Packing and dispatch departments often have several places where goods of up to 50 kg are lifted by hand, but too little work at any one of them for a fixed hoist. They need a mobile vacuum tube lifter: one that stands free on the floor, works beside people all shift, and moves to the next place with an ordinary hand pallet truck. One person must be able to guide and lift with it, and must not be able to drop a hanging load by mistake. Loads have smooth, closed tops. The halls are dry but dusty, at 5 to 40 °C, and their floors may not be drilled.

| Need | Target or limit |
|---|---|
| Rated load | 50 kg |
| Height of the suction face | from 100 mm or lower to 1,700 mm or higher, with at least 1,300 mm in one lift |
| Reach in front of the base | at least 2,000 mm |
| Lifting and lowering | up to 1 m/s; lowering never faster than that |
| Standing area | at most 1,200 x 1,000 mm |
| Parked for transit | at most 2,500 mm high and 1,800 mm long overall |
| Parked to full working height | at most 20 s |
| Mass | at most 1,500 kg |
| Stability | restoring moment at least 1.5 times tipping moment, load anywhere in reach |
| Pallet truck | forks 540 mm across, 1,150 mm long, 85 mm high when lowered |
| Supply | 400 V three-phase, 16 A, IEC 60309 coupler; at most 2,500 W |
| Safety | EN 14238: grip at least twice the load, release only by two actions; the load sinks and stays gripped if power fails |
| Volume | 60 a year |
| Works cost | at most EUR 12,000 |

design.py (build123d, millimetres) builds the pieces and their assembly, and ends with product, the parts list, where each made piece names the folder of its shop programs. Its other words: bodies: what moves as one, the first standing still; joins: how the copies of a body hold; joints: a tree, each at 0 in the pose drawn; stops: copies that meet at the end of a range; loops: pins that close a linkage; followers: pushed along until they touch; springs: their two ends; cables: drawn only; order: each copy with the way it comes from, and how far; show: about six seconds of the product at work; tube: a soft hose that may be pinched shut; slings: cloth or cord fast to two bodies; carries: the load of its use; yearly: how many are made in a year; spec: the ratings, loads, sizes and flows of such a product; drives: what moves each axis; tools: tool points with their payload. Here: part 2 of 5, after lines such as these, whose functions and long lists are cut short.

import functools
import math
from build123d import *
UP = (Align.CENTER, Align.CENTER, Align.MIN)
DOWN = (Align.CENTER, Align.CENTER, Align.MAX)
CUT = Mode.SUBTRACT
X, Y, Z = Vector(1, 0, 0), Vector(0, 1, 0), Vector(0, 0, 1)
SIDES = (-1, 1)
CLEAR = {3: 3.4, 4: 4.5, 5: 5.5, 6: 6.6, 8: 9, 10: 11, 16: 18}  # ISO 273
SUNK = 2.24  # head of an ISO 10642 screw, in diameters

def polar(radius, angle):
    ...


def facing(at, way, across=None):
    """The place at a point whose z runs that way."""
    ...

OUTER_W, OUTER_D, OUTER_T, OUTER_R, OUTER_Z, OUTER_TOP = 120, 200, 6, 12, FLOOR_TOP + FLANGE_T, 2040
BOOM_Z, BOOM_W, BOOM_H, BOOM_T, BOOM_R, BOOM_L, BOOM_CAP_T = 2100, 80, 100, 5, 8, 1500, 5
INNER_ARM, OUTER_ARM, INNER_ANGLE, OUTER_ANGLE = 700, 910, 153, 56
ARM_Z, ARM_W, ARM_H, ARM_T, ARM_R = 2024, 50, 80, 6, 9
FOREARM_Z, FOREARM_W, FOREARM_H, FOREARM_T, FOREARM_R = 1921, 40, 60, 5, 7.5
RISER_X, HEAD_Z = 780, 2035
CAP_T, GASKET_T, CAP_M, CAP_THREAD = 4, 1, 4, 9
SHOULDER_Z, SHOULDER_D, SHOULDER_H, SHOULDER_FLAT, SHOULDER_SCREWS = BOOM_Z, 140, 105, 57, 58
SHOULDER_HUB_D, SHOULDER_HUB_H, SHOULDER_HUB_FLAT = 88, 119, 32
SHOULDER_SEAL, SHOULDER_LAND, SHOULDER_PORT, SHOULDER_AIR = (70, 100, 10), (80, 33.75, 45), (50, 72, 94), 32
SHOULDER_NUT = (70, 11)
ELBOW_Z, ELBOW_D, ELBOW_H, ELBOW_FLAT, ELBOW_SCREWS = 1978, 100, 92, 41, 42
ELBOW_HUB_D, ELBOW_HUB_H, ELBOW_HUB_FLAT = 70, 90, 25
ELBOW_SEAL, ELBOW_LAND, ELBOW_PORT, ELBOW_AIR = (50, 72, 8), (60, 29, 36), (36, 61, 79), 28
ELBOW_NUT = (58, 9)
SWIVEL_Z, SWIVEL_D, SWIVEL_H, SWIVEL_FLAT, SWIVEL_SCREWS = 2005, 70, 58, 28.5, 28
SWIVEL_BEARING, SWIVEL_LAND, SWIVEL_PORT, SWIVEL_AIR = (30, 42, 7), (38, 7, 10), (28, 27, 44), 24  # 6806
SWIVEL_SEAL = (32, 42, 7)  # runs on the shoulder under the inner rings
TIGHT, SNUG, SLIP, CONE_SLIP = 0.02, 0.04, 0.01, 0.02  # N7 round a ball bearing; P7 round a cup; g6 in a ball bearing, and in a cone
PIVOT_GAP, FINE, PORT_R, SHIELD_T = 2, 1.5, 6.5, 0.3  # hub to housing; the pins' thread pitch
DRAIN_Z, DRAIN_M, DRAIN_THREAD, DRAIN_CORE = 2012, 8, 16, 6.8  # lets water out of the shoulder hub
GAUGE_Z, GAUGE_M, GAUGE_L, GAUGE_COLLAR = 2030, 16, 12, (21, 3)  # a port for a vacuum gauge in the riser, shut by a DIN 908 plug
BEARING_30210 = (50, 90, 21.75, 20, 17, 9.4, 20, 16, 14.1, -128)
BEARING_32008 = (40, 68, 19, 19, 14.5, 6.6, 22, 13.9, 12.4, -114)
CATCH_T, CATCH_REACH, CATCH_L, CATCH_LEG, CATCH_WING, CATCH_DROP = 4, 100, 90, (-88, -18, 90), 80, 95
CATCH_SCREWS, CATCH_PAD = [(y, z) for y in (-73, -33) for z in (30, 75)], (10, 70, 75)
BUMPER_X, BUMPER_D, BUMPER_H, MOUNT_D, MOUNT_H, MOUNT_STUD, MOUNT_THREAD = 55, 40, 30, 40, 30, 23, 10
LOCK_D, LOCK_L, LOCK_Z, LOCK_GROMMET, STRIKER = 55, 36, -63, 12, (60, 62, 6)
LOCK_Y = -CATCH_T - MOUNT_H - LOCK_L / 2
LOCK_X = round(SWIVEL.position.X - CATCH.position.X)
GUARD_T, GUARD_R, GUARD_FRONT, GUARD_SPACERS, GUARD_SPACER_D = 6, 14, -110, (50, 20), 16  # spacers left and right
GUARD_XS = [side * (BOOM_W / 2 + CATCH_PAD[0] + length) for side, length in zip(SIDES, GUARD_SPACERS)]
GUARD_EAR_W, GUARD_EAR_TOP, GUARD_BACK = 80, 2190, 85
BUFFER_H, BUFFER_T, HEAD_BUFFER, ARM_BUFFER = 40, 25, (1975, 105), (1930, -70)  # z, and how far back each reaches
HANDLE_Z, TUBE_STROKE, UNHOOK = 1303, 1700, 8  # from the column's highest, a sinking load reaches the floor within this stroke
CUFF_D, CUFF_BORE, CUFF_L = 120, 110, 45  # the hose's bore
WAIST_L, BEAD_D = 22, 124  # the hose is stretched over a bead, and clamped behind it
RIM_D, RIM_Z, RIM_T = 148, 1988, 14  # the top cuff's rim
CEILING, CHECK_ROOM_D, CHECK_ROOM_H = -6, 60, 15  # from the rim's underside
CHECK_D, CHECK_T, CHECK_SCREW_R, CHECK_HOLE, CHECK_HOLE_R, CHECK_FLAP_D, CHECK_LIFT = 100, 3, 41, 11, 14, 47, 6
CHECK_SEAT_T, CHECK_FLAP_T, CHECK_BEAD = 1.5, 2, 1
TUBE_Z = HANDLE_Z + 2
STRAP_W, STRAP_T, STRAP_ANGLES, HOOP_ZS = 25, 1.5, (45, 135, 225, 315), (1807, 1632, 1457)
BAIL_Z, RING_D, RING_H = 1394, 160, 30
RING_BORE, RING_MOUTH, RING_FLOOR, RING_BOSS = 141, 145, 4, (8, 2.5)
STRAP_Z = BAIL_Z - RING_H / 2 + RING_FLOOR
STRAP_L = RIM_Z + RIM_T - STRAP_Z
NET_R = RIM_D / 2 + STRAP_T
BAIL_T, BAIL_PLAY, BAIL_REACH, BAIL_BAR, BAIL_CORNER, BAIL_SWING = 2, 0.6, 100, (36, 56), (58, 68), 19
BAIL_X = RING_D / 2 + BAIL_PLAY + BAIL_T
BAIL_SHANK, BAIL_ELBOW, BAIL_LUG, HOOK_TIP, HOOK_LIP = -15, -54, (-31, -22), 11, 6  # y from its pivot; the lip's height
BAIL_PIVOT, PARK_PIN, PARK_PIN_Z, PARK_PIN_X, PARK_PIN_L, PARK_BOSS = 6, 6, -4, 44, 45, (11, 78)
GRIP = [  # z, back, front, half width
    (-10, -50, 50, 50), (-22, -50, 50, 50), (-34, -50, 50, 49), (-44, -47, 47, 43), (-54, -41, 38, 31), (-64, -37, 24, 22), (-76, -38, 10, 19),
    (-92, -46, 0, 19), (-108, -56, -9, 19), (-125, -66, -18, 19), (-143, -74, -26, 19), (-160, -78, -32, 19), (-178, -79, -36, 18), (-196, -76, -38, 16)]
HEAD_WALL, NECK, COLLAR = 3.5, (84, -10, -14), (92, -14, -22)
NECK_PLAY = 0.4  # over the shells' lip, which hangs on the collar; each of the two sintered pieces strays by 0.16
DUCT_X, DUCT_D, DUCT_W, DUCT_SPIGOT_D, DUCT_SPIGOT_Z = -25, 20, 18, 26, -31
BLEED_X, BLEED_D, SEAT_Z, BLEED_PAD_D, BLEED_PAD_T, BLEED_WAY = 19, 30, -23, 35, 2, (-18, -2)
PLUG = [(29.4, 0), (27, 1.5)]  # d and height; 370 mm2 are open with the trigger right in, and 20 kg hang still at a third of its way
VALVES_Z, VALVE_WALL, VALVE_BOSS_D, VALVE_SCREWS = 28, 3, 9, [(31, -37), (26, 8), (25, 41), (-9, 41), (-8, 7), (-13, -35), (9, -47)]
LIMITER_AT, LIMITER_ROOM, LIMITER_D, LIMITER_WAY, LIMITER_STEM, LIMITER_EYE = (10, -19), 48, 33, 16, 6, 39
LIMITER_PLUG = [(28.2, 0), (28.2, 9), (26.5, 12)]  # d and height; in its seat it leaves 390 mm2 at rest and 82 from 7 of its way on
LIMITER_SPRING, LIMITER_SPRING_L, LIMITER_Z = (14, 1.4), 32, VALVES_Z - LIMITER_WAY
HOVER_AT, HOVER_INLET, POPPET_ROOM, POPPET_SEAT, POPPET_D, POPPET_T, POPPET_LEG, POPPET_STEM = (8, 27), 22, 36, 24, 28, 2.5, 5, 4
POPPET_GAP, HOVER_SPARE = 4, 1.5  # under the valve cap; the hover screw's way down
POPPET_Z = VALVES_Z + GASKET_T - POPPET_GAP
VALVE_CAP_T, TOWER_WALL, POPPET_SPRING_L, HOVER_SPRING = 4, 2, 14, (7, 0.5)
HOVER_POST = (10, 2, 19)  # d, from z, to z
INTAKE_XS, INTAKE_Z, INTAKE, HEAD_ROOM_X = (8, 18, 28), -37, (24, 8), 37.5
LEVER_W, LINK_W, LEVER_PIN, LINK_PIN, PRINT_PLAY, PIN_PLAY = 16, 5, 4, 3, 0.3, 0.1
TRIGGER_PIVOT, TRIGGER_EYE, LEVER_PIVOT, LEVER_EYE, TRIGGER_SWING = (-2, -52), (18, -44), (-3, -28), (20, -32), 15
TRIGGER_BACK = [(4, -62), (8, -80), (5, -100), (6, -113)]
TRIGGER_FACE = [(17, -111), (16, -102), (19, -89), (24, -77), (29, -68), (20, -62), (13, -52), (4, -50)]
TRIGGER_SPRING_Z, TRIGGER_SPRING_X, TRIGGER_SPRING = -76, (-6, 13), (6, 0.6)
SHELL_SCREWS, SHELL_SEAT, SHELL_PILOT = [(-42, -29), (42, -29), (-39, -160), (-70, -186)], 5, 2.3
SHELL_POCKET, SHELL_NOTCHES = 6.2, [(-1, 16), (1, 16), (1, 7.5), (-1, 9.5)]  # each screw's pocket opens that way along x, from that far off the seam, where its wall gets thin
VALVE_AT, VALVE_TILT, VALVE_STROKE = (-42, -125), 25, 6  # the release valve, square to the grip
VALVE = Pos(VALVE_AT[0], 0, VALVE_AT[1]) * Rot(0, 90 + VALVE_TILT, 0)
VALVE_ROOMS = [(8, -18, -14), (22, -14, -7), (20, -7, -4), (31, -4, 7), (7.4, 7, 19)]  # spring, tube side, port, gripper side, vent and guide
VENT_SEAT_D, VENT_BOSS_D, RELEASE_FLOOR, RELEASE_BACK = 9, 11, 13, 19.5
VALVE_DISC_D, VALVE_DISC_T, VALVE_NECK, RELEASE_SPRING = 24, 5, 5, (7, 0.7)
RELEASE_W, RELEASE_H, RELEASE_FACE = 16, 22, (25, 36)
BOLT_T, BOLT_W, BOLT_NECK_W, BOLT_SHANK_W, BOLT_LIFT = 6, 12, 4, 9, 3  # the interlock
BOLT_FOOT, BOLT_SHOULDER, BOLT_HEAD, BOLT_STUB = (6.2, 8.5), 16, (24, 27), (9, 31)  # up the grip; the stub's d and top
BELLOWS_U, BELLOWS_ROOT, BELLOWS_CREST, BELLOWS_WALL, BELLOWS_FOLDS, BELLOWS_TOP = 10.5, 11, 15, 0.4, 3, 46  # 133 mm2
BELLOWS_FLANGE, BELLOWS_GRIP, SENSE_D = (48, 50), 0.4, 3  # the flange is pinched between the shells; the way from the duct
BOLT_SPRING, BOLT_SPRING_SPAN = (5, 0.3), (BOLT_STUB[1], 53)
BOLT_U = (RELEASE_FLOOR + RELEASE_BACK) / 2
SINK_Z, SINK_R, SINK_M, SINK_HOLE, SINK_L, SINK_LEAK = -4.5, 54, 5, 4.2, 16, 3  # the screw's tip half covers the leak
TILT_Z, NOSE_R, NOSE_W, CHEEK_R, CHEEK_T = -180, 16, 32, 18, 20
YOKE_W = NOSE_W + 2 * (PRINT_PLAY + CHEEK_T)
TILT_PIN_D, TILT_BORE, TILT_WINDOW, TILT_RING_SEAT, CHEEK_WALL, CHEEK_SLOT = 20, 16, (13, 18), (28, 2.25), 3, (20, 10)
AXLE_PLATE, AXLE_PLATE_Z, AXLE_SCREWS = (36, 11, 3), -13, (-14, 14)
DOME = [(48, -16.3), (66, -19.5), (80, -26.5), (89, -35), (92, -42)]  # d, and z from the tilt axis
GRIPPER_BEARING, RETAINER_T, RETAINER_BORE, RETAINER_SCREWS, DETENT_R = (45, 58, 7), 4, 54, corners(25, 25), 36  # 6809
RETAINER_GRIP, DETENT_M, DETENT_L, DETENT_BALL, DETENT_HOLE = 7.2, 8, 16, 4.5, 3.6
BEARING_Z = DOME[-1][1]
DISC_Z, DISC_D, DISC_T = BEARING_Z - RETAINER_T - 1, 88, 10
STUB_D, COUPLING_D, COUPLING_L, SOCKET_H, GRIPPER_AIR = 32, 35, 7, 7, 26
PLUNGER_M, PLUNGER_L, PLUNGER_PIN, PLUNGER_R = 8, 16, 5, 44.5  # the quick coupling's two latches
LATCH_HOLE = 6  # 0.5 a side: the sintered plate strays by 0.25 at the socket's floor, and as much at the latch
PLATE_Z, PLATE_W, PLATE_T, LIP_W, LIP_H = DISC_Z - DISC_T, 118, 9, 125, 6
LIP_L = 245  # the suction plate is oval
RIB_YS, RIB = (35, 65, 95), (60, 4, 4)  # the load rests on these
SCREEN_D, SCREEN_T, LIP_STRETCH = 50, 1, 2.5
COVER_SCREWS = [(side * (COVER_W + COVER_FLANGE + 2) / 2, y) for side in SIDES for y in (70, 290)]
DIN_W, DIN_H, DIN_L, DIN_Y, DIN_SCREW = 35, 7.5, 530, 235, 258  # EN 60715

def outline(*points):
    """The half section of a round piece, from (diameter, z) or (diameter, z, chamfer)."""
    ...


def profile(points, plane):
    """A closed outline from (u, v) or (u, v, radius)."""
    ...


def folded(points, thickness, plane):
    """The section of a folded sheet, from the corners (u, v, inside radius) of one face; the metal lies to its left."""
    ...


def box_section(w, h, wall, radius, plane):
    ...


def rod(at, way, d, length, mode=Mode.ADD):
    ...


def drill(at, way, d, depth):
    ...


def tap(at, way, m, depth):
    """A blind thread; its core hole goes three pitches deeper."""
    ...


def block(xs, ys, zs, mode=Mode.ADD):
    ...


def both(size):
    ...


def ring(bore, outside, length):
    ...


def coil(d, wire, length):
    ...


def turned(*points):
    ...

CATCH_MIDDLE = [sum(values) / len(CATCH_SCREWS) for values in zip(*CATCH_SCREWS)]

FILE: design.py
def make_boom_cap():
    with BuildPart() as cap:
        with BuildSketch():
            RectangleRounded(BOOM_W - BOOM_T, BOOM_H - BOOM_T, BOOM_R - BOOM_T / 2)
        extrude(amount=BOOM_CAP_T)
    return cap.part


def make_inner_arm():
    with BuildPart() as arm:
        extrude(box_section(ARM_W, ARM_H, ARM_T, ARM_R, Plane.YZ.offset(SHOULDER_HUB_FLAT)), INNER_ARM - SHOULDER_HUB_FLAT - ELBOW_FLAT)
    return arm.part


def make_outer_arm():
    with BuildPart() as arm:
        extrude(box_section(FOREARM_W, FOREARM_H, FOREARM_T, FOREARM_R, Plane.YZ.offset(ELBOW_HUB_FLAT)), OUTER_ARM)
        split(bisect_by=Plane((RISER_X, 0, 0), z_dir=(-FOREARM_H, 0, -FOREARM_W)))
    return arm.part


def make_riser():
    with BuildPart() as riser:
        extrude(box_section(FOREARM_W, FOREARM_W, FOREARM_T, FOREARM_R, Plane.XY), 2 * (HEAD_Z - FOREARM_Z), both=True)
        split(bisect_by=Plane((0, 0, 0), z_dir=(FOREARM_H, 0, FOREARM_W)))
        split(bisect_by=Plane((0, 0, HEAD_Z - FOREARM_Z), z_dir=(-1, 0, -1)))
        drill((-FOREARM_W / 2, 0, GAUGE_Z - FOREARM_Z), X, GAUGE_M, FOREARM_T)
    return riser.part


HEAD_L = OUTER_ARM - RISER_X - SWIVEL_FLAT


def make_head_tube():
    with BuildPart() as head:
        extrude(box_section(FOREARM_W, FOREARM_W, FOREARM_T, FOREARM_R, Plane.YZ), HEAD_L, both=True)
        split(bisect_by=Plane((0, 0, 0), z_dir=(1, 0, 1)))
    return head.part


def seat_span(middle, height):
    return middle - height / 2 - 0.5, middle + height / 2 + 0.5


def cap_screws(radius):
    return [polar(radius, 45 + 90 * k) for k in range(4)]


def housing(d, height, bore, land, mouth, flat, seat, port, screws):
    """A pivot's housing: bearing seats each side of a land, a flat for the arm, and a port that lets the air into the room under the cap."""
    (land_d, low, high), (port_w, port_low, port_high) = land, port
    entry = [(bore, 0, 1)] if mouth is None else [(bore, mouth[2], 1), (mouth[1], mouth[2]), (mouth[1], 0, 0.5)]
    with BuildPart() as body:
        revolve(outline((d, 0, 1), (d, height), (bore, height, 1), (bore, high), (land_d, high), (land_d, low), (bore, low), *entry), Axis.Z)
        block((flat, d), both(d), seat, CUT)
        with BuildSketch(Plane.YZ):
            with Locations((0, (port_low + port_high) / 2)):
                RectangleRounded(port_w, port_high - port_low, PORT_R)
        extrude(amount=flat, mode=CUT)
        for x, y in cap_screws(screws):
            tap((x, y, height), -Z, CAP_M, CAP_THREAD)
    return body.part


SHOULDER_SEAT, ELBOW_SEAT, SWIVEL_SEAT = seat_span(BOOM_H / 2, BOOM_H), seat_span(ARM_Z - ELBOW_Z, ARM_H), seat_span(HEAD_Z - SWIVEL_Z, FOREARM_W)


def make_shoulder_housing():
    return housing(SHOULDER_D, SHOULDER_H, BEARING_30210[1] - SNUG, SHOULDER_LAND, SHOULDER_SEAL, SHOULDER_FLAT, SHOULDER_SEAT, SHOULDER_PORT, SHOULDER_SCREWS)


def make_elbow_housing():
    return housing(ELBOW_D, ELBOW_H, BEARING_32008[1] - SNUG, ELBOW_LAND, ELBOW_SEAL, ELBOW_FLAT, ELBOW_SEAT, ELBOW_PORT, ELBOW_SCREWS)


def make_swivel_housing():
    return housing(SWIVEL_D, SWIVEL_H, SWIVEL_BEARING[1] - TIGHT, SWIVEL_LAND, None, SWIVEL_FLAT, SWIVEL_SEAT, SWIVEL_PORT, SWIVEL_SCREWS)


def pin_thread(bearing, land, nut):
    """Where the lock nut's thread on a pivot pin begins and ends."""
    seat = land[2] + bearing[2]
    return seat - FINE, seat + nut[1] + 2


def hub(d, height, bearing, land, seal, nut, air, flat, arm_z, arm_h, drain=None):
    """A hub and its hollow pin, in one piece; z = 0 at the underside of the housing that it hangs in.
    The load turns with the pin, so both cones are a sliding fit: the pin goes in by hand, and the nut sets the play either way."""
    pin, abutment, (_, top), floor = bearing[0] - CONE_SLIP, land[1] - bearing[2], pin_thread(bearing, land, nut), arm_z - air / 2 - 2
    with BuildPart() as body:
        revolve(outline((0, -height), (d, -height, 1), (d, -PIVOT_GAP, 1), (seal[0], -PIVOT_GAP), (seal[0], abutment, 1), (pin, abutment),
                        (pin, top, 1.2), (air, top, 0.5), (air, floor), (0, floor)), Axis.Z)
        block((flat, d), both(d), seat_span(arm_z, arm_h), CUT)
        drill((0, 0, arm_z), X, air - 2, flat)
        if drain:
            drill((-d / 2, 0, drain), X, DRAIN_M, DRAIN_THREAD)
            drill((-d / 2, 0, drain), X, DRAIN_CORE, d / 2)
    return body.part


def make_shoulder_hub():
    return hub(SHOULDER_HUB_D, SHOULDER_HUB_H, BEARING_30210, SHOULDER_LAND, SHOULDER_SEAL, SHOULDER_NUT, SHOULDER_AIR, SHOULDER_HUB_FLAT, ARM_Z - SHOULDER_Z, ARM_H,
               DRAIN_Z - SHOULDER_Z)


def make_elbow_hub():
    return hub(ELBOW_HUB_D, ELBOW_HUB_H, BEARING_32008, ELBOW_LAND, ELBOW_SEAL, ELBOW_NUT, ELBOW_AIR, ELBOW_HUB_FLAT, FOREARM_Z - ELBOW_Z, FOREARM_H)


def cap(d, screws):
    with BuildPart() as disc:
        Cylinder(d / 2, CAP_T, align=UP)
        with Locations(*[(x, y, CAP_T) for x, y in cap_screws(screws)]):
            CounterSinkHole(CLEAR[CAP_M] / 2, SUNK * CAP_M / 2, counter_sink_angle=90)
    return disc.part


def gasket(d, bore, screws):
    with BuildPart() as disc:
        Cylinder(d / 2, GASKET_T, align=UP)
        Hole(bore / 2)
        with Locations(*cap_screws(screws)):
            Hole(CLEAR[CAP_M] / 2)
    return disc.part


def make_shoulder_cap():
    return cap(SHOULDER_D, SHOULDER_SCREWS)


def make_elbow_cap():
    return cap(ELBOW_D, ELBOW_SCREWS)


def make_swivel_cap():
    return cap(SWIVEL_D, SWIVEL_SCREWS)


def make_shoulder_gasket():
    return gasket(SHOULDER_D, BEARING_30210[1], SHOULDER_SCREWS)


def make_elbow_gasket():
    return gasket(ELBOW_D, BEARING_32008[1], ELBOW_SCREWS)


def make_swivel_gasket():
    return gasket(SWIVEL_D, SWIVEL_BEARING[1], SWIVEL_SCREWS)


def make_parking_bracket():
    """Holds the magnet that the parked head lies against, and a bumper between the head and the column."""
    t, front, back, (leg_front, leg_back, leg_h) = CATCH_T, -CATCH_L, 0, CATCH_LEG
    with BuildPart() as bracket:
        extrude(folded([(back, -CATCH_DROP), (back, 0, t), (front, 0)], t, Plane.YZ.offset(-CATCH_REACH)), CATCH_REACH - 3 * t, dir=X)
        extrude(folded([(-CATCH_REACH, -t), (0, -t, t), (0, leg_h)], t, Plane.XZ.offset(-leg_back)), leg_back - leg_front, dir=-Y)
        block((-3 * t, CATCH_WING), (back - t, back), (-CATCH_DROP, -7 * t))
        for y, z in CATCH_SCREWS:
            drill((0, y, z), -X, CLEAR[8], t)
        for x in (LOCK_X, BUMPER_X):
            drill((x, back, LOCK_Z), -Y, CLEAR[8], t)
        drill((LOCK_X, LOCK_Y, 0), -Z, LOCK_GROMMET, t)
    return bracket.part


GUARD_SCREWS = [(y - CATCH_MIDDLE[0], BOOM_Z + z) for y, z in CATCH_SCREWS]


def guard_line(out, back):
    """The guard's plan, that far outside its inner face and open at the back."""
    (left, right), front, radius = GUARD_XS, GUARD_FRONT - out, GUARD_R + out
    return [(right + out, back), (right + out, front, radius), (left - out, front, radius), (left - out, back)]


def guard_half(hand):
    """The slew guard hangs from the boom, so that it stays level with the jib at every height. Its upper buffer stops the top cuff's rim and its lower one
    the outer arm, before either reaches the column or the energy chain. It is too deep to fold in one, and is welded from two halves."""
    (low, _), (foot, cheek), front, ear = HEAD_BUFFER, ARM_BUFFER, GUARD_FRONT - 2 * GUARD_T, GUARD_EAR_W / 2
    high = low + BUFFER_H
    side = [(front, foot), (cheek, foot, 5), (cheek, low, 10), (GUARD_BACK, low, 5), (GUARD_BACK, high, 10), (ear, BOOM_Z, 20), (ear, GUARD_EAR_TOP, 10),
            (-ear, GUARD_EAR_TOP, 10), (-ear, BOOM_Z, 20), (-GUARD_BACK, high, 5), (front, high)]
    with BuildPart() as guard:
        extrude(folded(guard_line(0, OUTER_D / 2), GUARD_T, Plane.XY.offset(foot)), GUARD_EAR_TOP - foot, dir=Z)
        extrude(profile(side, Plane.YZ), OUTER_D, both=True, mode=Mode.INTERSECT)
        for y, z in GUARD_SCREWS:
            drill((-OUTER_D, y, z), X, CLEAR[8], 2 * OUTER_D)
        split(bisect_by=Plane((sum(GUARD_XS) / 2, 0, 0), z_dir=hand * X))
    return guard.part


def make_left_guard():
    return guard_half(-1)


def make_right_guard():
    return guard_half(1)


def make_striker():
    with BuildPart() as plate:
        with BuildSketch():
            RectangleRounded(*STRIKER[:2], 12)
        extrude(amount=STRIKER[2])
    return plate.part


# ---- Top swivel, net and bail
CLIP_30 = (28.6, 1.6)  # DIN 471 groove
SPINDLE_SEAT = SWIVEL_Z - RIM_Z + SWIVEL_LAND[2]
SPINDLE_CLIP = SPINDLE_SEAT + 2 * SWIVEL_BEARING[2]
CHECK_SCREWS = [polar(CHECK_SCREW_R, 60 * k + 15) for k in range(6)]


def make_top_cuff():
    """The tube's upper spigot and the swivel's hollow spindle, with the room of the non-return flap."""
    pin, (groove, wide), clip, roof = SWIVEL_BEARING[0] - SLIP, CLIP_30, SPINDLE_CLIP, CEILING + CHECK_ROOM_H
    with BuildPart() as cuff:
        revolve(outline((CUFF_BORE, -CUFF_L, 0.5), (BEAD_D, -CUFF_L, 1.5), (BEAD_D, -WAIST_L), (CUFF_D, -WAIST_L), (CUFF_D, 0), (RIM_D, 0, 0.5),
                        (RIM_D, RIM_T, 0.5), (SWIVEL_BEARING[1] + 4, RIM_T), (SWIVEL_BEARING[1] + 4, RIM_T + 2), (SWIVEL_SEAL[0], RIM_T + 2),
                        (SWIVEL_SEAL[0], SPINDLE_SEAT, 0.4), (pin, SPINDLE_SEAT), (pin, clip), (groove, clip), (groove, clip + wide), (pin, clip + wide), (pin, clip + 5, 1),
                        (SWIVEL_AIR, clip + 5), (SWIVEL_AIR, roof), (CHECK_ROOM_D, roof), (CHECK_ROOM_D, CEILING, 0.5), (CUFF_BORE, CEILING)), Axis.Z)
        for x, y in CHECK_SCREWS:
            tap((x, y, CEILING), Z, 4, 9)
        for angle in STRAP_ANGLES:
            tap((*polar(RIM_D / 2, angle), RIM_T / 2), polar(-1, angle), 4, 10)
    return cuff.part


def check_disc(thickness):
    with BuildPart() as plate:
        Cylinder(CHECK_D / 2, thickness, align=UP)
        with PolarLocations(CHECK_HOLE_R, 6):
            Hole(CHECK_HOLE / 2)
        with Locations(*CHECK_SCREWS):
            Hole(CLEAR[4] / 2)
    return plate.part


def make_check_plate():
    """The cord reel hangs from its middle, on a screw whose head the seat covers."""
    with BuildPart() as plate:
        add(check_disc(CHECK_T))
        with Locations((0, 0, CHECK_T)):
            CounterSinkHole(CLEAR[4] / 2, SUNK * 4 / 2, counter_sink_angle=90)
    return plate.part


def make_check_seat():
    """The flap's soft seat, and the gasket between plate and cuff."""
    return check_disc(CHECK_SEAT_T)


def make_check_flap():
    """The pump's draught lifts it. Without that its bead beds into the seat, and the load sinks only as fast as the sink screw lets air in."""
    inside, top = CHECK_FLAP_D - 2 * CHECK_BEAD, CHECK_BEAD + CHECK_FLAP_T
    with BuildPart() as flap:
        revolve(outline((0, CHECK_BEAD), (inside, CHECK_BEAD), (inside, 0), (CHECK_FLAP_D, 0), (CHECK_FLAP_D, top), (0, top)), Axis.Z)
        with Locations((0, 0, CHECK_BEAD)):
            with PolarLocations(CHECK_ROOM_D / 2 - PRINT_PLAY, 4):
                Box(16, 2, CHECK_ROOM_H - CHECK_LIFT - CHECK_BEAD, align=(Align.MAX, Align.CENTER, Align.MIN))
    return flap.part


STRAP_ARC = math.degrees(STRAP_W / (RIM_D / 2 + STRAP_T / 2))
STRAP_HOLES = (BAIL_Z - STRAP_Z, STRAP_L - RIM_T / 2)
HOOP_ARC = 359.8
BAIL_INSERT = (5, 6)  # heat-set: thread and length


def rolled_strip(radius, thickness, height, arc):
    with BuildPart() as strip:
        revolve(outline((2 * radius, 0), (2 * (radius + thickness), 0), (2 * (radius + thickness), height), (2 * radius, height)), Axis.Z, arc)
    return strip.part


def make_net_strap():
    with BuildPart() as strap:
        add(rolled_strip(RIM_D / 2, STRAP_T, STRAP_L, STRAP_ARC))
        for z in STRAP_HOLES:
            drill((0, 0, z), polar(1, STRAP_ARC / 2), 4.2, RIM_D)
    return strap.part


def make_net_hoop():
    return rolled_strip(NET_R, STRAP_T, STRAP_W, HOOP_ARC)


def make_net_ring():
    """The sleeve runs through its smooth, flared bore. The straps end in slots, pinned by screws that stay inside the wall."""
    half, (boss_d, boss_h), slot = RING_H / 2, RING_BOSS, STRAP_ARC + 0.6
    slope = BAIL_BAR[0] / (BAIL_ELBOW - BAIL_SHANK)
    lug = [*((y, slope * (y - BAIL_SHANK)) for y in BAIL_LUG), *((y, -10) for y in BAIL_LUG[::-1])]
    with BuildPart() as hoop:
        with BuildSketch(Plane.XZ) as section:
            with BuildLine():
                bore = ThreePointArc((RING_MOUTH / 2, -half), (RING_BORE / 2, 0), (RING_MOUTH / 2, half))
                Polyline(bore @ 1, (RING_D / 2, half), (RING_D / 2, -half), bore @ 0)
            make_face()
            fillet(section.vertices(), 1)
        revolve(axis=Axis.Z)
        for side in SIDES:  # the bail shuts on these lugs
            extrude(profile(lug, Plane.YZ.offset(side * BAIL_X)), BAIL_X - RING_MOUTH / 2, dir=-side * X)
            drill((side * RING_D / 2, 0, 0), -side * X, BAIL_INSERT[0] + 1, BAIL_INSERT[1] + 0.5)
        for angle in STRAP_ANGLES:
            rod(polar(RING_D / 2 - 1, angle), polar(1, angle), boss_d, boss_h + 1)
            drill(polar(RING_D / 2 + boss_h, angle), polar(-1, angle), SHELL_PILOT, 10.2)
            with Locations(Pos(0, 0, RING_FLOOR - half) * Rot(0, 0, angle - slot / 2)):
                add(rolled_strip(RIM_D / 2 - 0.15, STRAP_T + PRINT_PLAY, RING_H, slot), mode=CUT)
    return hoop.part


def make_bail():
    """Its hooks hold the handle up while the pump is off; with the handle lifted over their lips, raising the bar swings them off the pins.
    Their undersides slope, so that the pins of a rising handle push a shut bail aside."""
    t, (low, high), (bar, corner), r = BAIL_T, BAIL_BAR, BAIL_CORNER, PARK_PIN / 2
    jaw = HANDLE_Z + PARK_PIN_Z - r - BAIL_Z
    plan = [(-BAIL_X, 20), (-BAIL_X, -corner, 2 * t), (-bar, -BAIL_REACH, 2 * t), (bar, -BAIL_REACH, 2 * t), (BAIL_X, -corner, 2 * t), (BAIL_X, 20)]
    notch, heel = r + PRINT_PLAY, jaw + 1 - 2 * HOOK_TIP
    cheek = [(-BAIL_REACH - t, high), (-50, high, 15), (11, 6, 10), (11, -12, 8), (-notch, -30, 10), (-notch, jaw, 2), (notch, jaw, 2), (notch, jaw + HOOK_LIP, 0.5),
             (HOOK_TIP - 5, jaw + HOOK_LIP, 1), (HOOK_TIP, jaw + 1, 2), (-HOOK_TIP, heel, 2), (BAIL_SHANK, heel, 2), (BAIL_SHANK, 0, 10), (BAIL_ELBOW, low, 8), (-BAIL_REACH - t, low)]
    with BuildPart() as bail:
        extrude(folded(plan, t, Plane.XY), 2 * BAIL_REACH, both=True)
        extrude(profile(cheek, Plane.YZ), RIM_D, both=True, mode=Mode.INTERSECT)
        drill((-BAIL_X, 0, 0), X, BAIL_PIVOT + 0.3, 2 * BAIL_X)
        with BuildSketch(Plane.XZ.offset(BAIL_REACH)):
            with Locations(*[(side * 24, (low + high) / 2) for side in SIDES]):
                SlotOverall(34, 6)
        extrude(amount=-t, mode=CUT)
        for side in SIDES:
            a, b = Vector(side * bar, -BAIL_REACH, (low + high) / 2), Vector(side * BAIL_X, -corner, (low + high) / 2)
            with BuildSketch(Plane((a + b) / 2, b - a, (b - a).cross(Z))):
                SlotOverall(20, 6)
            extrude(amount=2 * t, both=True, mode=CUT)
    return bail.part


# ---- Handle
DUCT_GROOVE, DUCT_RING_Z = (23.1, 2.6), DUCT_SPIGOT_Z + 4
POPPET_FOOT = POPPET_Z - POPPET_T - POPPET_LEG

def make_valve_body():
    """The tube's lower spigot, with the duct to the grip, the bleed port and its limiter's room, the hover valve's room,
    and the leak that sets how fast a load sinks when the pump stops. The leak opens under the limiter, which so shuts it too."""
    seat, (neck, neck_top, neck_low), (collar, _, bottom), (post, post_low, post_top) = TUBE_Z - HANDLE_Z, NECK, COLLAR, HOVER_POST
    shoulder = neck_top + NECK_PLAY
    with BuildPart() as body:
        revolve(outline((0, bottom), (collar, bottom, 0.5), (collar, neck_low), (neck, neck_low), (neck, shoulder), (collar + 12, shoulder), (CUFF_D + 3, seat - 2),
                        (CUFF_D + 3, seat), (CUFF_D, seat), (CUFF_D, seat + WAIST_L), (BEAD_D, seat + WAIST_L), (BEAD_D, seat + CUFF_L, 3),
                        (CUFF_BORE, seat + CUFF_L), (CUFF_BORE, seat), (0, seat)), Axis.Z)
        extrude(valves_outline(seat), VALVES_Z - seat)
        rod((DUCT_X, 0, bottom), -Z, DUCT_SPIGOT_D, bottom - DUCT_SPIGOT_Z)
        rod((BLEED_X, 0, bottom), -Z, BLEED_D + 3, bottom - SEAT_Z)
        with Locations((DUCT_X, 0, DUCT_RING_Z - DUCT_GROOVE[1] / 2)):
            add(ring(DUCT_GROOVE[0], DUCT_SPIGOT_D + 2, DUCT_GROOVE[1]), mode=CUT)
        drill((DUCT_X, 0, seat), -Z, DUCT_D, CUFF_L)
        drill((BLEED_X, 0, SEAT_Z), Z, BLEED_D, BLEED_WAY[1] - SEAT_Z)
        with BuildSketch(Plane.XY.offset(BLEED_WAY[0])):
            SlotArc(Edge.make_line((BLEED_X, 0), LIMITER_AT), BLEED_D + 1)
        extrude(amount=BLEED_WAY[1] - BLEED_WAY[0], mode=CUT)
        for (x, y), room, floor, inlet, start in ((LIMITER_AT, LIMITER_ROOM, seat, BLEED_D, BLEED_WAY[0]), (HOVER_AT, POPPET_ROOM, POPPET_FOOT - HOVER_SPARE, HOVER_INLET, bottom)):
            drill((x, y, floor), Z, room, VALVES_Z)
            drill((x, y, start), Z, inlet, floor - start)
        rod((*HOVER_AT, post_low), Z, post, post_top - post_low)
        with Locations((*HOVER_AT, post_low)):
            with PolarLocations(HOVER_INLET / 3, 3):
                Box(HOVER_INLET / 2, 2, 12, align=UP)
        drill((*HOVER_AT, post_low), Z, SINK_HOLE, post_top - post_low)
        for x, y in VALVE_SCREWS:
            drill((x, y, VALVES_Z), -Z, SHELL_PILOT, 9.5)
        for side in SIDES:  # the bosses centre the handle between the bail's hooks
            rod((side * collar / 2, 0, PARK_PIN_Z), side * X, PARK_BOSS[0], PARK_BOSS[1] - collar / 2)
            drill((side * PARK_PIN_X, 0, PARK_PIN_Z), side * X, PARK_PIN + 0.1, PARK_PIN_L)
        drill((0, SINK_L + 2 - SINK_R, SINK_Z), -Y, SINK_HOLE, 2 * SINK_L)
        drill((0, -SINK_R, SINK_Z), -Y, 8, SINK_L)
        drill((0, SINK_L - SINK_R, seat), -Z, SINK_LEAK, CUFF_L)
    return body.part


def valves_outline(z, bores=()):
    """The plan of the block that holds the limiter and the hover valve; with bores, that of a gasket or cap on it."""
    with BuildSketch(Plane.XY.offset(z)) as plan:
        Polygon(*VALVE_SCREWS, align=None)
        with Locations(*VALVE_SCREWS):
            Circle(VALVE_BOSS_D / 2)
        for place, room in ((LIMITER_AT, LIMITER_ROOM), (HOVER_AT, POPPET_ROOM)):
            with Locations(place):
                Circle(room / 2 + VALVE_WALL)
        for place, d in zip((LIMITER_AT, HOVER_AT), bores):
            with Locations(place):
                Circle(d / 2, mode=CUT)
        if bores:
            with Locations(*VALVE_SCREWS):
                Circle(CLEAR[3] / 2, mode=CUT)
    return plan.sketch


def make_limiter():
    """The bleed's air lifts it against its spring, and its plug throttles that air: with the trigger right in, every load sinks, and none at more than 0.9 m/s.
    At the end of the tube's stroke the cord in its eye pulls it shut on the gasket, so that the vacuum and the grip stay. Its spring reopens it against 600 mbar."""
    top, pocket = LIMITER_PLUG[-1][1], LIMITER_SPRING[0] + 1
    with BuildPart() as limiter:
        revolve(outline((0, -POPPET_T), (LIMITER_D, -POPPET_T), (LIMITER_D, 0), *LIMITER_PLUG, (pocket, top), (pocket, 0), (LIMITER_STEM, 0),
                        (LIMITER_STEM, LIMITER_EYE + 4, 0.5), (0, LIMITER_EYE + 4)), Axis.Z)
        with Locations((0, 0, TUBE_Z - HANDLE_Z - LIMITER_Z)):
            with PolarLocations(LIMITER_ROOM / 2 - PRINT_PLAY, 4):
                Box(12, 2, LIMITER_Z - TUBE_Z + HANDLE_Z - 0.5, align=(Align.MAX, Align.CENTER, Align.MIN))
        drill((-LIMITER_STEM, 0, LIMITER_EYE), X, 2.5, 2 * LIMITER_STEM)
    return limiter.part


def make_poppet():
    """The hover valve. A spring holds it open, and it lets in what floats the empty handle; it is shut above 60 mbar, under 4 kg or more.
    The open bleed alone leaves the pump 30 to 60 mbar, so it reopens when a load is set down, and the vacuum falls under 20."""
    with BuildPart() as poppet:
        Cylinder(POPPET_D / 2, POPPET_T, align=DOWN)
        Cylinder(POPPET_STEM / 2, POPPET_SPRING_L + 5, align=UP)
        with PolarLocations(POPPET_ROOM / 2 - PRINT_PLAY, 4):
            Box(10, 2, POPPET_T + POPPET_LEG, align=(Align.MAX, Align.CENTER, Align.MAX))
    return poppet.part


def make_valve_gasket():
    """Seals the cap, and is the seat of the limiter and of the hover valve."""
    with BuildPart() as sheet:
        extrude(valves_outline(0, (BLEED_D, POPPET_SEAT)), GASKET_T)
    return sheet.part


def make_valve_cap():
    """A tower on four ribs over each seat holds the spring and guides the stem; the limiter's ribs stand clear of its plug."""
    plug = LIMITER_PLUG[-1][1]
    with BuildPart() as lid:
        extrude(valves_outline(0, (BLEED_D, POPPET_SEAT)), VALVE_CAP_T)
        for (x, y), room, foot, roof, (spring, _), stem in (
                (LIMITER_AT, LIMITER_ROOM, plug, LIMITER_SPRING_L - LIMITER_WAY - GASKET_T, LIMITER_SPRING, LIMITER_STEM),
                (HOVER_AT, POPPET_ROOM, VALVE_CAP_T, POPPET_SPRING_L - POPPET_GAP, HOVER_SPRING, POPPET_STEM)):
            with Locations(*[Pos(x, y, VALVE_CAP_T) * Rot(0, 0, angle) for angle in (0, 90)]):
                Box(room - 2 * TOWER_WALL, 2.5, roof + 2 - VALVE_CAP_T, align=UP)
            rod((x, y, foot), Z, spring + 1 + 2 * TOWER_WALL, roof + 3 - foot)
            drill((x, y, 0), Z, spring + 1, roof)
            drill((x, y, 0), Z, stem + 2 * PRINT_PLAY, roof + 3)
        drill((*LIMITER_AT, 0), Z, BLEED_D, plug)
    return lid.part


def make_limiter_spring():
    return coil(*LIMITER_SPRING, LIMITER_SPRING_L)


def make_hover_spring():
    return coil(*HOVER_SPRING, POPPET_SPRING_L)


def grip_half(side, inset=0.0, rows=slice(None)):
    """One half of the handle's skin, or of a body that much inside it."""
    sections = []
    for z, back, front, half in GRIP[rows]:
        with BuildSketch(Plane.XY.offset(z)) as section:
            with BuildLine():
                arc = EllipticalCenterArc(((back + front) / 2, 0), (front - back) / 2 - inset, half - inset, start_angle=90 - 90 * side, arc_size=180)
                Line(arc @ 1, arc @ 0)
            make_face()
        sections.append(section.sketch)
    with BuildPart() as skin:
        loft(sections)
    return skin.part


def on_valve(u, v):
    """A point of the handle's middle plane: u along the release valve, v up the grip."""
    place = (VALVE * Pos(-v, 0, u)).position
    return place.X, place.Z


def up_grip(v):
    """A place on the interlock's axis, with z up the grip and x toward the trigger."""
    return VALVE * facing((-v, 0, BELLOWS_U), -X, Z)


def valve_block(us, vs, wide):
    """Cuts a room that is square to the release valve."""
    extrude(profile([on_valve(u, v) for u, v in zip((*us, *us[::-1]), (vs[0], vs[0], vs[1], vs[1]))], Plane.XZ), wide / 2, both=True, mode=CUT)


def pulled(point):
    """Where a point of the trigger lies when that is pulled right in."""
    arm = (Vector(point) - Vector(TRIGGER_PIVOT)).rotate(Axis.Z, -TRIGGER_SWING)
    return TRIGGER_PIVOT[0] + arm.X, TRIGGER_PIVOT[1] + arm.Y


@functools.cache
def shell(side):
    """Half of the handle: the duct from the tube to the tilt pin, the rooms of the release valve and its interlock, and the levers' room in the head."""
    (neck, neck_top, neck_low), (collar, _, bottom), slot, duct = NECK, COLLAR, LEVER_W / 2 + PRINT_PLAY, DUCT_D / 2
    foot = [(-60, TILT_Z - NOSE_R), (NOSE_R, TILT_Z - NOSE_R, NOSE_R - 0.01), (NOSE_R, TILT_Z + NOSE_R, 3), (-30, TILT_Z + NOSE_R), (-60, TILT_Z + 2 * NOSE_R)]
    upper = [(DUCT_X - duct, DUCT_SPIGOT_Z + 1), (-29, -64), on_valve(-11.5, 48), on_valve(-12, 30), on_valve(-16, 12), on_valve(-14, 0), on_valve(-7, 0), on_valve(-7, 17),
             on_valve(0, 22), on_valve(0, 55), (-11, -64), (DUCT_X + duct, DUCT_SPIGOT_Z + 1)]
    lower = [on_valve(-4, 0), on_valve(-4, -40), (-64, TILT_Z), (-54, TILT_Z - duct), (0, TILT_Z - duct), (0, TILT_Z + duct), (-42, TILT_Z + duct), (-47, -164),
             on_valve(7, -18), on_valve(7, 0)]
    bolt, (flange, flange_top), roof = (BOLT_U - BOLT_T / 2 - PRINT_PLAY, BOLT_U + BOLT_T / 2 + PRINT_PLAY), BELLOWS_FLANGE, BOLT_SPRING_SPAN[1]
    bellows_rooms = [(BELLOWS_CREST + 1, BOLT_HEAD[0] - PRINT_PLAY, BELLOWS_TOP), (BELLOWS_ROOT, BELLOWS_TOP, flange), (BELLOWS_CREST - BELLOWS_GRIP, flange, flange_top),
                     (BOLT_SPRING[0] + 1, flange_top, roof)]
    reach = [(TRIGGER_PIVOT[0] - 6, -40), (TRIGGER_PIVOT[0] - 6, TRIGGER_PIVOT[1] - 6), *map(pulled, TRIGGER_BACK), (30, -118), (34, -56), (32, -40)]
    with BuildPart() as half:
        add(grip_half(side, HEAD_WALL, slice(1, 6)))
        block((-60, DUCT_X + DUCT_SPIGOT_D / 2 + 3), both(120), (0, -70), CUT)
        block((HEAD_ROOM_X, 60), both(120), (0, -70), CUT)
        block(both(120), both(120), (-52, -70), CUT)
        for x, z in (TRIGGER_PIVOT, LEVER_PIVOT):
            drill((x, side * slot, z), side * Y, 10, 50)
    room = half.part
    with BuildPart() as half:
        add(grip_half(side))
        extrude(profile(foot, Plane.XZ), NOSE_W / 2, dir=side * Y)
        add(room, mode=CUT)
        drill((0, 0, neck_top), -Z, neck + 2 * PRINT_PLAY, neck_top - neck_low)
        drill((0, 0, neck_low), -Z, collar + 2 * PRINT_PLAY, neck_low - bottom + PRINT_PLAY)
        drill((DUCT_X, 0, bottom), -Z, DUCT_SPIGOT_D + PRINT_PLAY, bottom - DUCT_SPIGOT_Z + PRINT_PLAY)
        for points, wide in ((upper, DUCT_W / 2), (lower, DUCT_W / 2), (reach, slot)):
            extrude(profile(points, Plane.XZ), wide, both=True, mode=CUT)
        for d, start, end in VALVE_ROOMS:
            with Locations(VALVE * Pos(0, 0, start)):
                Cylinder(d / 2, end - start, align=UP, mode=CUT)
        with Locations(VALVE * Pos(0, 0, VALVE_ROOMS[-1][1])):
            add(ring(VENT_SEAT_D, VALVE_ROOMS[-2][0], 1), mode=CUT)
        with BuildSketch(Plane(VALVE * Pos(0, 0, RELEASE_FLOOR))):
            Rectangle(RELEASE_H + 1, RELEASE_W + 2 * PRINT_PLAY)
            Circle(VENT_BOSS_D / 2, mode=CUT)
        extrude(amount=20, mode=CUT)
        valve_block((VALVE_ROOMS[-1][2], RELEASE_FACE[1]), both(RELEASE_H), RELEASE_W)
        valve_block(bolt, (BOLT_FOOT[1], BOLT_SHOULDER), BOLT_NECK_W + 2 * PRINT_PLAY)
        valve_block(bolt, (BOLT_SHOULDER, BOLT_HEAD[1] + BOLT_LIFT + 1), BOLT_SHANK_W + 2 * PRINT_PLAY)
        for d, start, end in bellows_rooms:
            with Locations(up_grip(start)):
                Cylinder(d / 2, end - start, align=UP, mode=CUT)
        valve_block((-1, BELLOWS_U), (roof - SENSE_D + 1, roof), 2 * SENSE_D)  # the tube's vacuum comes to the inside of the bellows
        valve_block((BELLOWS_U, RELEASE_FACE[0]), (BELLOWS_TOP - 2 * SENSE_D, BELLOWS_TOP - SENSE_D), SENSE_D)  # and the open air to its outside
        drill((TRIGGER_SPRING_X[0], 0, TRIGGER_SPRING_Z), X, TRIGGER_SPRING[0] + 1, 20)
        drill((0, -NOSE_W, TILT_Z), Y, TILT_PIN_D + PRINT_PLAY, 2 * NOSE_W)
        drill((0, -DUCT_W / 2, TILT_Z), Y, TILT_PIN_D + 6, DUCT_W)
        drill((0, side * NOSE_W / 2, TILT_Z), -side * Y, *TILT_RING_SEAT)
        for x, z in (TRIGGER_PIVOT, LEVER_PIVOT):
            drill((x, 0, z), side * Y, LEVER_PIN + 0.1, 15.2)
        if side > 0:  # the valves draw their air through these, and a hexagon key reaches the hover screw from below
            with Locations(*[facing((x, slot, INTAKE_Z), Y, Z) for x in INTAKE_XS]):
                Box(*INTAKE, 50, align=UP, mode=CUT)
            drill((*HOVER_AT, bottom), -Z, 6, 50)
        for (x, z), (way, start) in zip(SHELL_SCREWS, SHELL_NOTCHES):
            if side < 0:
                drill((x, 0, z), -Y, 3.2, SHELL_SEAT)
                drill((x, -SHELL_SEAT, z), -Y, SHELL_POCKET, 50)
                block((x, x + 2 * way * SHELL_POCKET), (-start, -50), (z - SHELL_POCKET / 2, z + SHELL_POCKET / 2), CUT)
            else:
                drill((x, 0, z), Y, SHELL_PILOT, 9.5)
    return half.part


def make_front_shell():
    return shell(-1)


def make_rear_shell():
    return shell(1)


def make_palm_pad():
    """Lies round the back of the grip, over the shells' seam."""
    patch = [(-60, -58), (-27, -60, 6), (-21, -76, 8), (-33, -98, 30), (-52, -128, 40), (-61, -156, 5), (-95, -156)]
    with BuildPart() as pad:
        add(grip_half(1, -1.7))
        add(grip_half(1, -0.15), mode=CUT)
        extrude(profile(patch, Plane.XZ), 40, both=True, mode=Mode.INTERSECT)
        mirror(about=Plane.XZ)
    return pad.part


def arm_between(a, b, width):
    with BuildSketch(Plane.XZ) as arm:
        SlotArc(Edge.make_line(a, b), width)
    return arm.sketch


def make_trigger():
    throat_x, throat_z = TRIGGER_FACE[-2]
    with BuildPart() as trigger:
        extrude(profile([*TRIGGER_BACK, *((x, z, 2) for x, z in TRIGGER_FACE[:-2]), *TRIGGER_FACE[-2:]], Plane.XZ), LEVER_W / 2, both=True)
        extrude(arm_between(TRIGGER_PIVOT, TRIGGER_EYE, 7), LEVER_W / 2, both=True)
        extrude(profile([TRIGGER_PIVOT, TRIGGER_BACK[0], TRIGGER_FACE[-2], TRIGGER_EYE], Plane.XZ), LEVER_W / 2, both=True)
        rod((TRIGGER_PIVOT[0], -LEVER_W / 2, TRIGGER_PIVOT[1]), Y, 10, LEVER_W)
        block((throat_x, TRIGGER_EYE[0] + 6), both(LINK_W + 2 * PRINT_PLAY), (throat_z, TRIGGER_EYE[1] + 6), CUT)  # the link's fork, open above and below
        for (x, z), pin in ((TRIGGER_PIVOT, LEVER_PIN), (TRIGGER_EYE, LINK_PIN)):
            drill((x, -LEVER_W / 2, z), Y, pin + PIN_PLAY, LEVER_W)
        drill((TRIGGER_SPRING_X[1], 0, TRIGGER_SPRING_Z), -X, TRIGGER_SPRING[0] + 1.5, 20)
    return trigger.part


def make_trigger_link():
    with BuildPart() as link:
        extrude(arm_between(TRIGGER_EYE, LEVER_EYE, 6), LINK_W / 2, both=True)
        for x, z in (TRIGGER_EYE, LEVER_EYE):
            drill((x, -LINK_W / 2, z), Y, LINK_PIN + PIN_PLAY, LINK_W)
    return link.part


def make_valve_lever():
    plate_z = SEAT_Z - BLEED_PAD_T
    with BuildPart() as lever:
        extrude(arm_between(LEVER_PIVOT, LEVER_EYE, 8), LEVER_W / 2, both=True)
        block((BLEED_X - 8, BLEED_X + 8), both(LEVER_W), (plate_z, LEVER_EYE[1]))
        rod((BLEED_X, 0, plate_z), -Z, BLEED_PAD_D, 3)
        with Locations((BLEED_X, 0, SEAT_Z)):
            add(turned((0, -BLEED_PAD_T), (PLUG[0][0], -BLEED_PAD_T), *PLUG, (0, PLUG[-1][1])))
        block((LEVER_EYE[0] - 6, LEVER_EYE[0] + 10), both(LINK_W + 2 * PRINT_PLAY), (LEVER_EYE[1] - 6, LEVER_EYE[1] + 4), CUT)
        for (x, z), pin in ((LEVER_PIVOT, LEVER_PIN), (LEVER_EYE, LINK_PIN)):
            drill((x, -LEVER_W / 2, z), Y, pin + PIN_PLAY, LEVER_W)
    return lever.part


def make_bleed_pad():
    return ring(PLUG[0][0], BLEED_PAD_D, BLEED_PAD_T)


DISC_SPAN = (VALVE_ROOMS[-1][1] - VALVE_DISC_T, VALVE_ROOMS[-1][1])


def make_release_button():
    """Its disc shuts the vent; pressed in, the disc shuts the tube off instead, and the gripper lets go.
    The head's socket passes over the long guide, and runs on as a T-slot, which passes over the foot of the interlock bolt while that is down."""
    (back, front), (vent, _, guide), half, (low, high) = DISC_SPAN, VALVE_ROOMS[-1], RELEASE_H / 2, RELEASE_FACE
    socket, wide = guide + VALVE_STROKE + 0.5, BOLT_W + 2 * PRINT_PLAY
    with BuildPart() as button:
        extrude(profile([(-half, RELEASE_BACK), (half, RELEASE_BACK), (half, low, 3), (-half, high, 3)], Plane.XZ), RELEASE_W / 2, both=True)
        drill((0, 0, 0), Z, wide, socket)
        block((0, -BOLT_FOOT[1] - 0.5), both(wide), (0, socket), CUT)
        block((0, -RELEASE_H), both(BOLT_NECK_W + 2 * PRINT_PLAY), (0, socket), CUT)
        with BuildSketch(Plane.XY.offset(front)):
            Circle((vent - PRINT_PLAY) / 2)
            with GridLocations(vent + 2, vent + 2, 2, 2):  # flutes for the air
                Rectangle(vent, vent, mode=CUT)
        extrude(amount=socket - front)
        revolve(outline((0, -3), (4, -3), (4, 0), (RELEASE_SPRING[0], 0), (RELEASE_SPRING[0], back), (VALVE_NECK, back), (VALVE_NECK, front), (0, front)), Axis.Z)
    return button.part


def make_interlock_bolt():
    """The tube's vacuum draws it up by the bellows, from 25 mbar on, and from 45 its foot stands behind the lips of the release button's T-slot.
    A hanging load keeps that vacuum up (110 mbar for 10 kg, 460 for 50) however the trigger is held, so the button is dead until the load stands
    and the trigger has vented the tube: two actions, as EN 14238 asks. A finger on the button pinches the foot, and keeps it up. z runs up the grip, x toward the trigger."""
    (low, high), (stub, top), shank = BOLT_HEAD, BOLT_STUB, (BOLT_U - BELLOWS_U - BOLT_T / 2, BOLT_U - BELLOWS_U + BOLT_T / 2)
    with BuildPart() as bolt:
        block(shank, both(BOLT_W), BOLT_FOOT)
        block(shank, both(BOLT_NECK_W), (BOLT_FOOT[1], BOLT_SHOULDER))
        block(shank, both(BOLT_SHANK_W), (BOLT_SHOULDER, high))
        revolve(outline((0, low), (BELLOWS_CREST - 1, low), (BELLOWS_CREST - 1, high), (stub, high), (stub, top, 0.3), (BOLT_SPRING[0] - 1.2, top),
                        (BOLT_SPRING[0] - 1.2, top + 2, 0.5), (0, top + 2)), Axis.Z)
    return bolt.part


def make_interlock_spring():
    return coil(*BOLT_SPRING, BOLT_SPRING_SPAN[1] - BOLT_SPRING_SPAN[0])


def make_release_disc():
    return ring(VALVE_NECK - 0.5, VALVE_DISC_D, VALVE_DISC_T)


def make_trigger_spring():
    return coil(*TRIGGER_SPRING, TRIGGER_SPRING_X[1] - TRIGGER_SPRING_X[0])


def make_release_spring():
    return coil(*RELEASE_SPRING, -VALVE_ROOMS[0][1])


# ---- Tilt and gripper; z from the tilt axis
CHEEK_IN = NOSE_W / 2 + PRINT_PLAY
CHEEK_Y = CHEEK_IN + CHEEK_WALL + CHEEK_SLOT[1] / 2  # the middle of the air slot in each cheek
TILT_PIN_SPAN = (CHEEK_WALL + PRINT_PLAY - YOKE_W / 2, YOKE_W / 2 + AXLE_PLATE[2] + 3)
TILT_GROOVE, TILT_GROOVE_Y, TILT_FLOOR, WINDOW_R = (16.9, 2.6), YOKE_W / 2 - 3.8, CHEEK_Y + CHEEK_SLOT[1] / 2, 3.5
AXLE_NOTCH = (-AXLE_PLATE_Z - AXLE_PLATE[1] / 2 - 0.1, (YOKE_W / 2 - 0.1, YOKE_W / 2 + AXLE_PLATE[2] + 0.1))  # its floor, and its span along the pin
GALLERY = (-26, -19)
BEARING_TOP = BEARING_Z + GRIPPER_BEARING[2]
SNAP_45 = (43.8, 1.6, 48.4, 1.5)  # SW 45: groove, its width, the ring's outside and thickness
YOKE_RING, YOKE_ROOM = (35.3, -29.6, -27), BEARING_TOP + 4.2
COUPLING_GROOVE = (31.9, PLATE_Z - 4.8, PLATE_Z - 2.2)
PLUNGER_Z = DISC_T / 2  # above the socket's floor


def make_yoke():
    """The air passes from the tilt pin down both cheeks, and along a gallery to the spindle. The pin's hole is blind in the near cheek."""
    (_, outside, _), (groove, low, high), (slot_w, slot_t), stub = GRIPPER_BEARING, YOKE_RING, CHEEK_SLOT, STUB_D + 0.4
    with BuildPart() as yoke:
        with BuildSketch(Plane.XZ):
            with BuildLine():
                dome = Spline(*[(d / 2, z) for d, z in DOME])
                Polyline(dome @ 1, (0, BEARING_Z), (0, DOME[0][1]), dome @ 0)
            make_face()
        revolve(axis=Axis.Z)
        for side in SIDES:
            with Locations(facing((0, side * CHEEK_IN, 0), side * Y)):
                add(turned((0, 0), (2 * CHEEK_R, 0, 1), (2 * CHEEK_R, CHEEK_T), (0, CHEEK_T)))
            block(both(2 * CHEEK_R), (side * CHEEK_IN, side * YOKE_W / 2), (0, GALLERY[0] - 4))
            block(both(slot_w), (side * (CHEEK_Y - slot_t / 2), side * (CHEEK_Y + slot_t / 2)), (-2, GALLERY[0]), CUT)
        block(both(slot_w), both(2 * CHEEK_Y), GALLERY, CUT)
        with Locations(facing((0, YOKE_W / 2, 0), -Y)):
            add(turned((0, 0), (TILT_PIN_D + 1.5, 0), (TILT_PIN_D + 0.1, 1.8), (TILT_PIN_D + 0.1, YOKE_W - CHEEK_WALL), (0, YOKE_W - CHEEK_WALL)), mode=CUT)
        for x in AXLE_SCREWS:
            drill((x, YOKE_W / 2, AXLE_PLATE_Z), -Y, SHELL_PILOT, 8)
        revolve(outline((0, BEARING_Z), (outside + 1, BEARING_Z), (outside + TIGHT, BEARING_Z + 0.5), (outside + TIGHT, BEARING_TOP), (RETAINER_BORE, BEARING_TOP),
                        (RETAINER_BORE, YOKE_ROOM), (stub, YOKE_ROOM, 0.4), (stub, low), (groove, low), (groove, high), (stub, high), (stub, GALLERY[0]), (0, GALLERY[0])), Axis.Z, mode=CUT)
        for x, y in RETAINER_SCREWS:
            drill((x, y, BEARING_Z), Z, CLEAR[4], RETAINER_GRIP)
            drill((x, y, BEARING_Z + RETAINER_GRIP), Z, 9.6, 20)
        drill((DETENT_R, 0, BEARING_Z), Z, CLEAR[DETENT_M], 26)
    return yoke.part


def make_tilt_pin():
    """Its one O-ring goes in last, and crosses no port. The axle plate stands in its notch, and keeps the windows over the cheeks' slots."""
    d, (start, end), (groove, wide), (window_w, window_l), floor = TILT_PIN_D, TILT_PIN_SPAN, TILT_GROOVE, TILT_WINDOW, TILT_FLOOR
    low, high = TILT_GROOVE_Y - wide / 2, TILT_GROOVE_Y + wide / 2
    with BuildPart() as pin:
        revolve(outline((TILT_BORE, start), (d, start, 0.8), (d, low), (groove, low), (groove, high), (d, high), (d, end, 0.8), (0, end), (0, floor), (TILT_BORE, floor)), Axis.Z)
        with BuildSketch(Plane.YZ):
            RectangleRounded(window_w, window_l, WINDOW_R)
        extrude(amount=d, both=True, mode=CUT)
        with BuildSketch(Plane.XZ):
            with GridLocations(0, 2 * CHEEK_Y, 1, 2):
                RectangleRounded(window_w, CHEEK_SLOT[1] - 0.5, WINDOW_R)
        extrude(amount=-d, mode=CUT)
        block(both(d), (AXLE_NOTCH[0], d), AXLE_NOTCH[1], CUT)
    return pin.part


def make_axle_plate():
    with BuildPart() as plate:  # as DIN 15058
        with BuildSketch():
            RectangleRounded(*AXLE_PLATE[:2], 2)
            with Locations(*[(x, 0) for x in AXLE_SCREWS]):
                Circle(3.2 / 2, mode=CUT)
        extrude(amount=AXLE_PLATE[2])
    return plate.part


def make_retainer():
    with BuildPart() as plate:
        Cylinder(DISC_D / 2, RETAINER_T, align=UP)
        Hole(RETAINER_BORE / 2)
        with Locations(*RETAINER_SCREWS):
            Hole(4 / 2)
        with Locations((DETENT_R, 0)):
            Hole(DETENT_M / 2)
    return plate.part


def make_gripper_spindle():
    """The detent holds it every quarter turn. A gripper is pushed on its disc, and latches in the two holes in the rim, which carry load and torque."""
    pin, (snap, wide, *_), top, nose, (groove, low, high) = GRIPPER_BEARING[0] - SLIP, SNAP_45, GALLERY[0] - 0.2, PLATE_Z - COUPLING_L, COUPLING_GROOVE
    with BuildPart() as spindle:
        revolve(outline((GRIPPER_AIR, nose), (COUPLING_D, nose, 0.8), (COUPLING_D, low), (groove, low), (groove, high), (COUPLING_D, high), (COUPLING_D, PLATE_Z),
                        (DISC_D, PLATE_Z, 0.8), (DISC_D, DISC_Z, 0.3), (GRIPPER_BEARING[0] + 3, DISC_Z), (GRIPPER_BEARING[0] + 3, BEARING_Z), (pin, BEARING_Z), (pin, BEARING_TOP),
                        (snap, BEARING_TOP), (snap, BEARING_TOP + wide), (pin, BEARING_TOP + wide), (pin, YOKE_ROOM - 0.5, 0.4), (STUB_D, YOKE_ROOM - 0.5), (STUB_D, top, 0.8),
                        (GRIPPER_AIR, top)), Axis.Z)
        for angle in (0, 90, 180, 270):
            drill((*polar(DETENT_R, angle), DISC_Z), -Z, DETENT_HOLE, 1.5)
        for side in SIDES:
            drill((0, side * DISC_D / 2, PLATE_Z + PLUNGER_Z), -side * Y, LATCH_HOLE, PLUNGER_PIN + 0.5)
    return spindle.part


LIP_GROOVE = (PLATE_W - 4, 3 - PLATE_T, 6 - PLATE_T)  # from the socket's floor


def oval(*points):
    """A half section as for outline(), led round the suction plate's two half rounds and along its sides."""
    straight, section = LIP_L - LIP_W, outline(*points)
    with BuildPart() as half:
        revolve(section, Axis.Z, 180)
        extrude(section, straight, dir=-Y)
    with BuildPart() as whole:
        with Locations(*[Rot(0, 0, angle) * Pos(0, straight / 2) for angle in (0, 180)]):
            add(half.part)
    return whole.part


def make_gripper_plate():
    """Its 263 cm2 are 2.3 times the tube's area. Plate and tube share the vacuum that the load itself sets,
    so it holds at least 2.3 times any load, and 50 kg with 1230 N; EN 14238 asks for twice."""
    (groove, low, high), socket, back = LIP_GROOVE, DISC_D + 0.3, -1
    with BuildPart() as plate:
        add(oval((0, back), (PLATE_W - 12, back), (PLATE_W, high + 1), (PLATE_W, high), (groove, high), (groove, low), (PLATE_W, low), (PLATE_W, -PLATE_T), (0, -PLATE_T)))
        revolve(outline((0, back), (PLATE_W - 14, back), (DISC_D + 7, SOCKET_H), (0, SOCKET_H)), Axis.Z)
        for side in SIDES:
            rod((0, side * PLUNGER_R, PLUNGER_Z), side * Y, 2 * PLUNGER_M, PLUNGER_L)
            block(both(2 * PLUNGER_M + 4), (side * PLUNGER_R, side * (PLUNGER_R + PLUNGER_L)), (back, PLUNGER_Z))
            with Locations(*[(0, side * y, -PLATE_T) for y in RIB_YS]):
                Box(*RIB, align=DOWN)
        with Locations((0, 0, -PLATE_T - SCREEN_T)):
            add(ring(SCREEN_D + PRINT_PLAY, SCREEN_D + 4, SCREEN_T))
        revolve(outline((0, 2 * DISC_T), (DISC_D + 3, 2 * DISC_T), (DISC_D + 3, DISC_T), (socket, DISC_T - 1), (socket, 0), (COUPLING_D + 1.2, 0), (COUPLING_D + 0.1, -1.5),
                        (COUPLING_D + 0.1, -COUPLING_L), (SCREEN_D - 4, -COUPLING_L), (SCREEN_D - 4, -PLATE_T), (0, -PLATE_T)), Axis.Z, mode=CUT)
        drill((0, -PLUNGER_R - PLUNGER_L, PLUNGER_Z), Y, PLUNGER_M + 1, 2 * (PLUNGER_R + PLUNGER_L))
    return plate.part


def make_screen():
    with BuildPart() as screen:
        Cylinder(SCREEN_D / 2, SCREEN_T, align=UP)
        Hole(2.5)
        for row in (1, 2, 3):
            with PolarLocations(6.5 * row, 6 * row):
                Hole(2.5)
    return screen.part


# ---- Electrical plate, supply bracket and control board
def shifted(origin, places):
    return [(origin[0] + x, origin[1] + y) for x, y in places]


def upright_plate(width, height, flange, t, feet, foot_z):
    with BuildPart() as plate:
        extrude(folded([(height, 0), (0, 0, t), (0, -flange)], t, Plane.YZ), width / 2, both=True)
        for x in feet:
            drill((x, 0, foot_z), Y, CLEAR[8], t)
    return plate.part


PLATE_NUTS = [(-DIN_SCREW, DIN_Y), (DIN_SCREW, DIN_Y), *COVER_SCREWS]
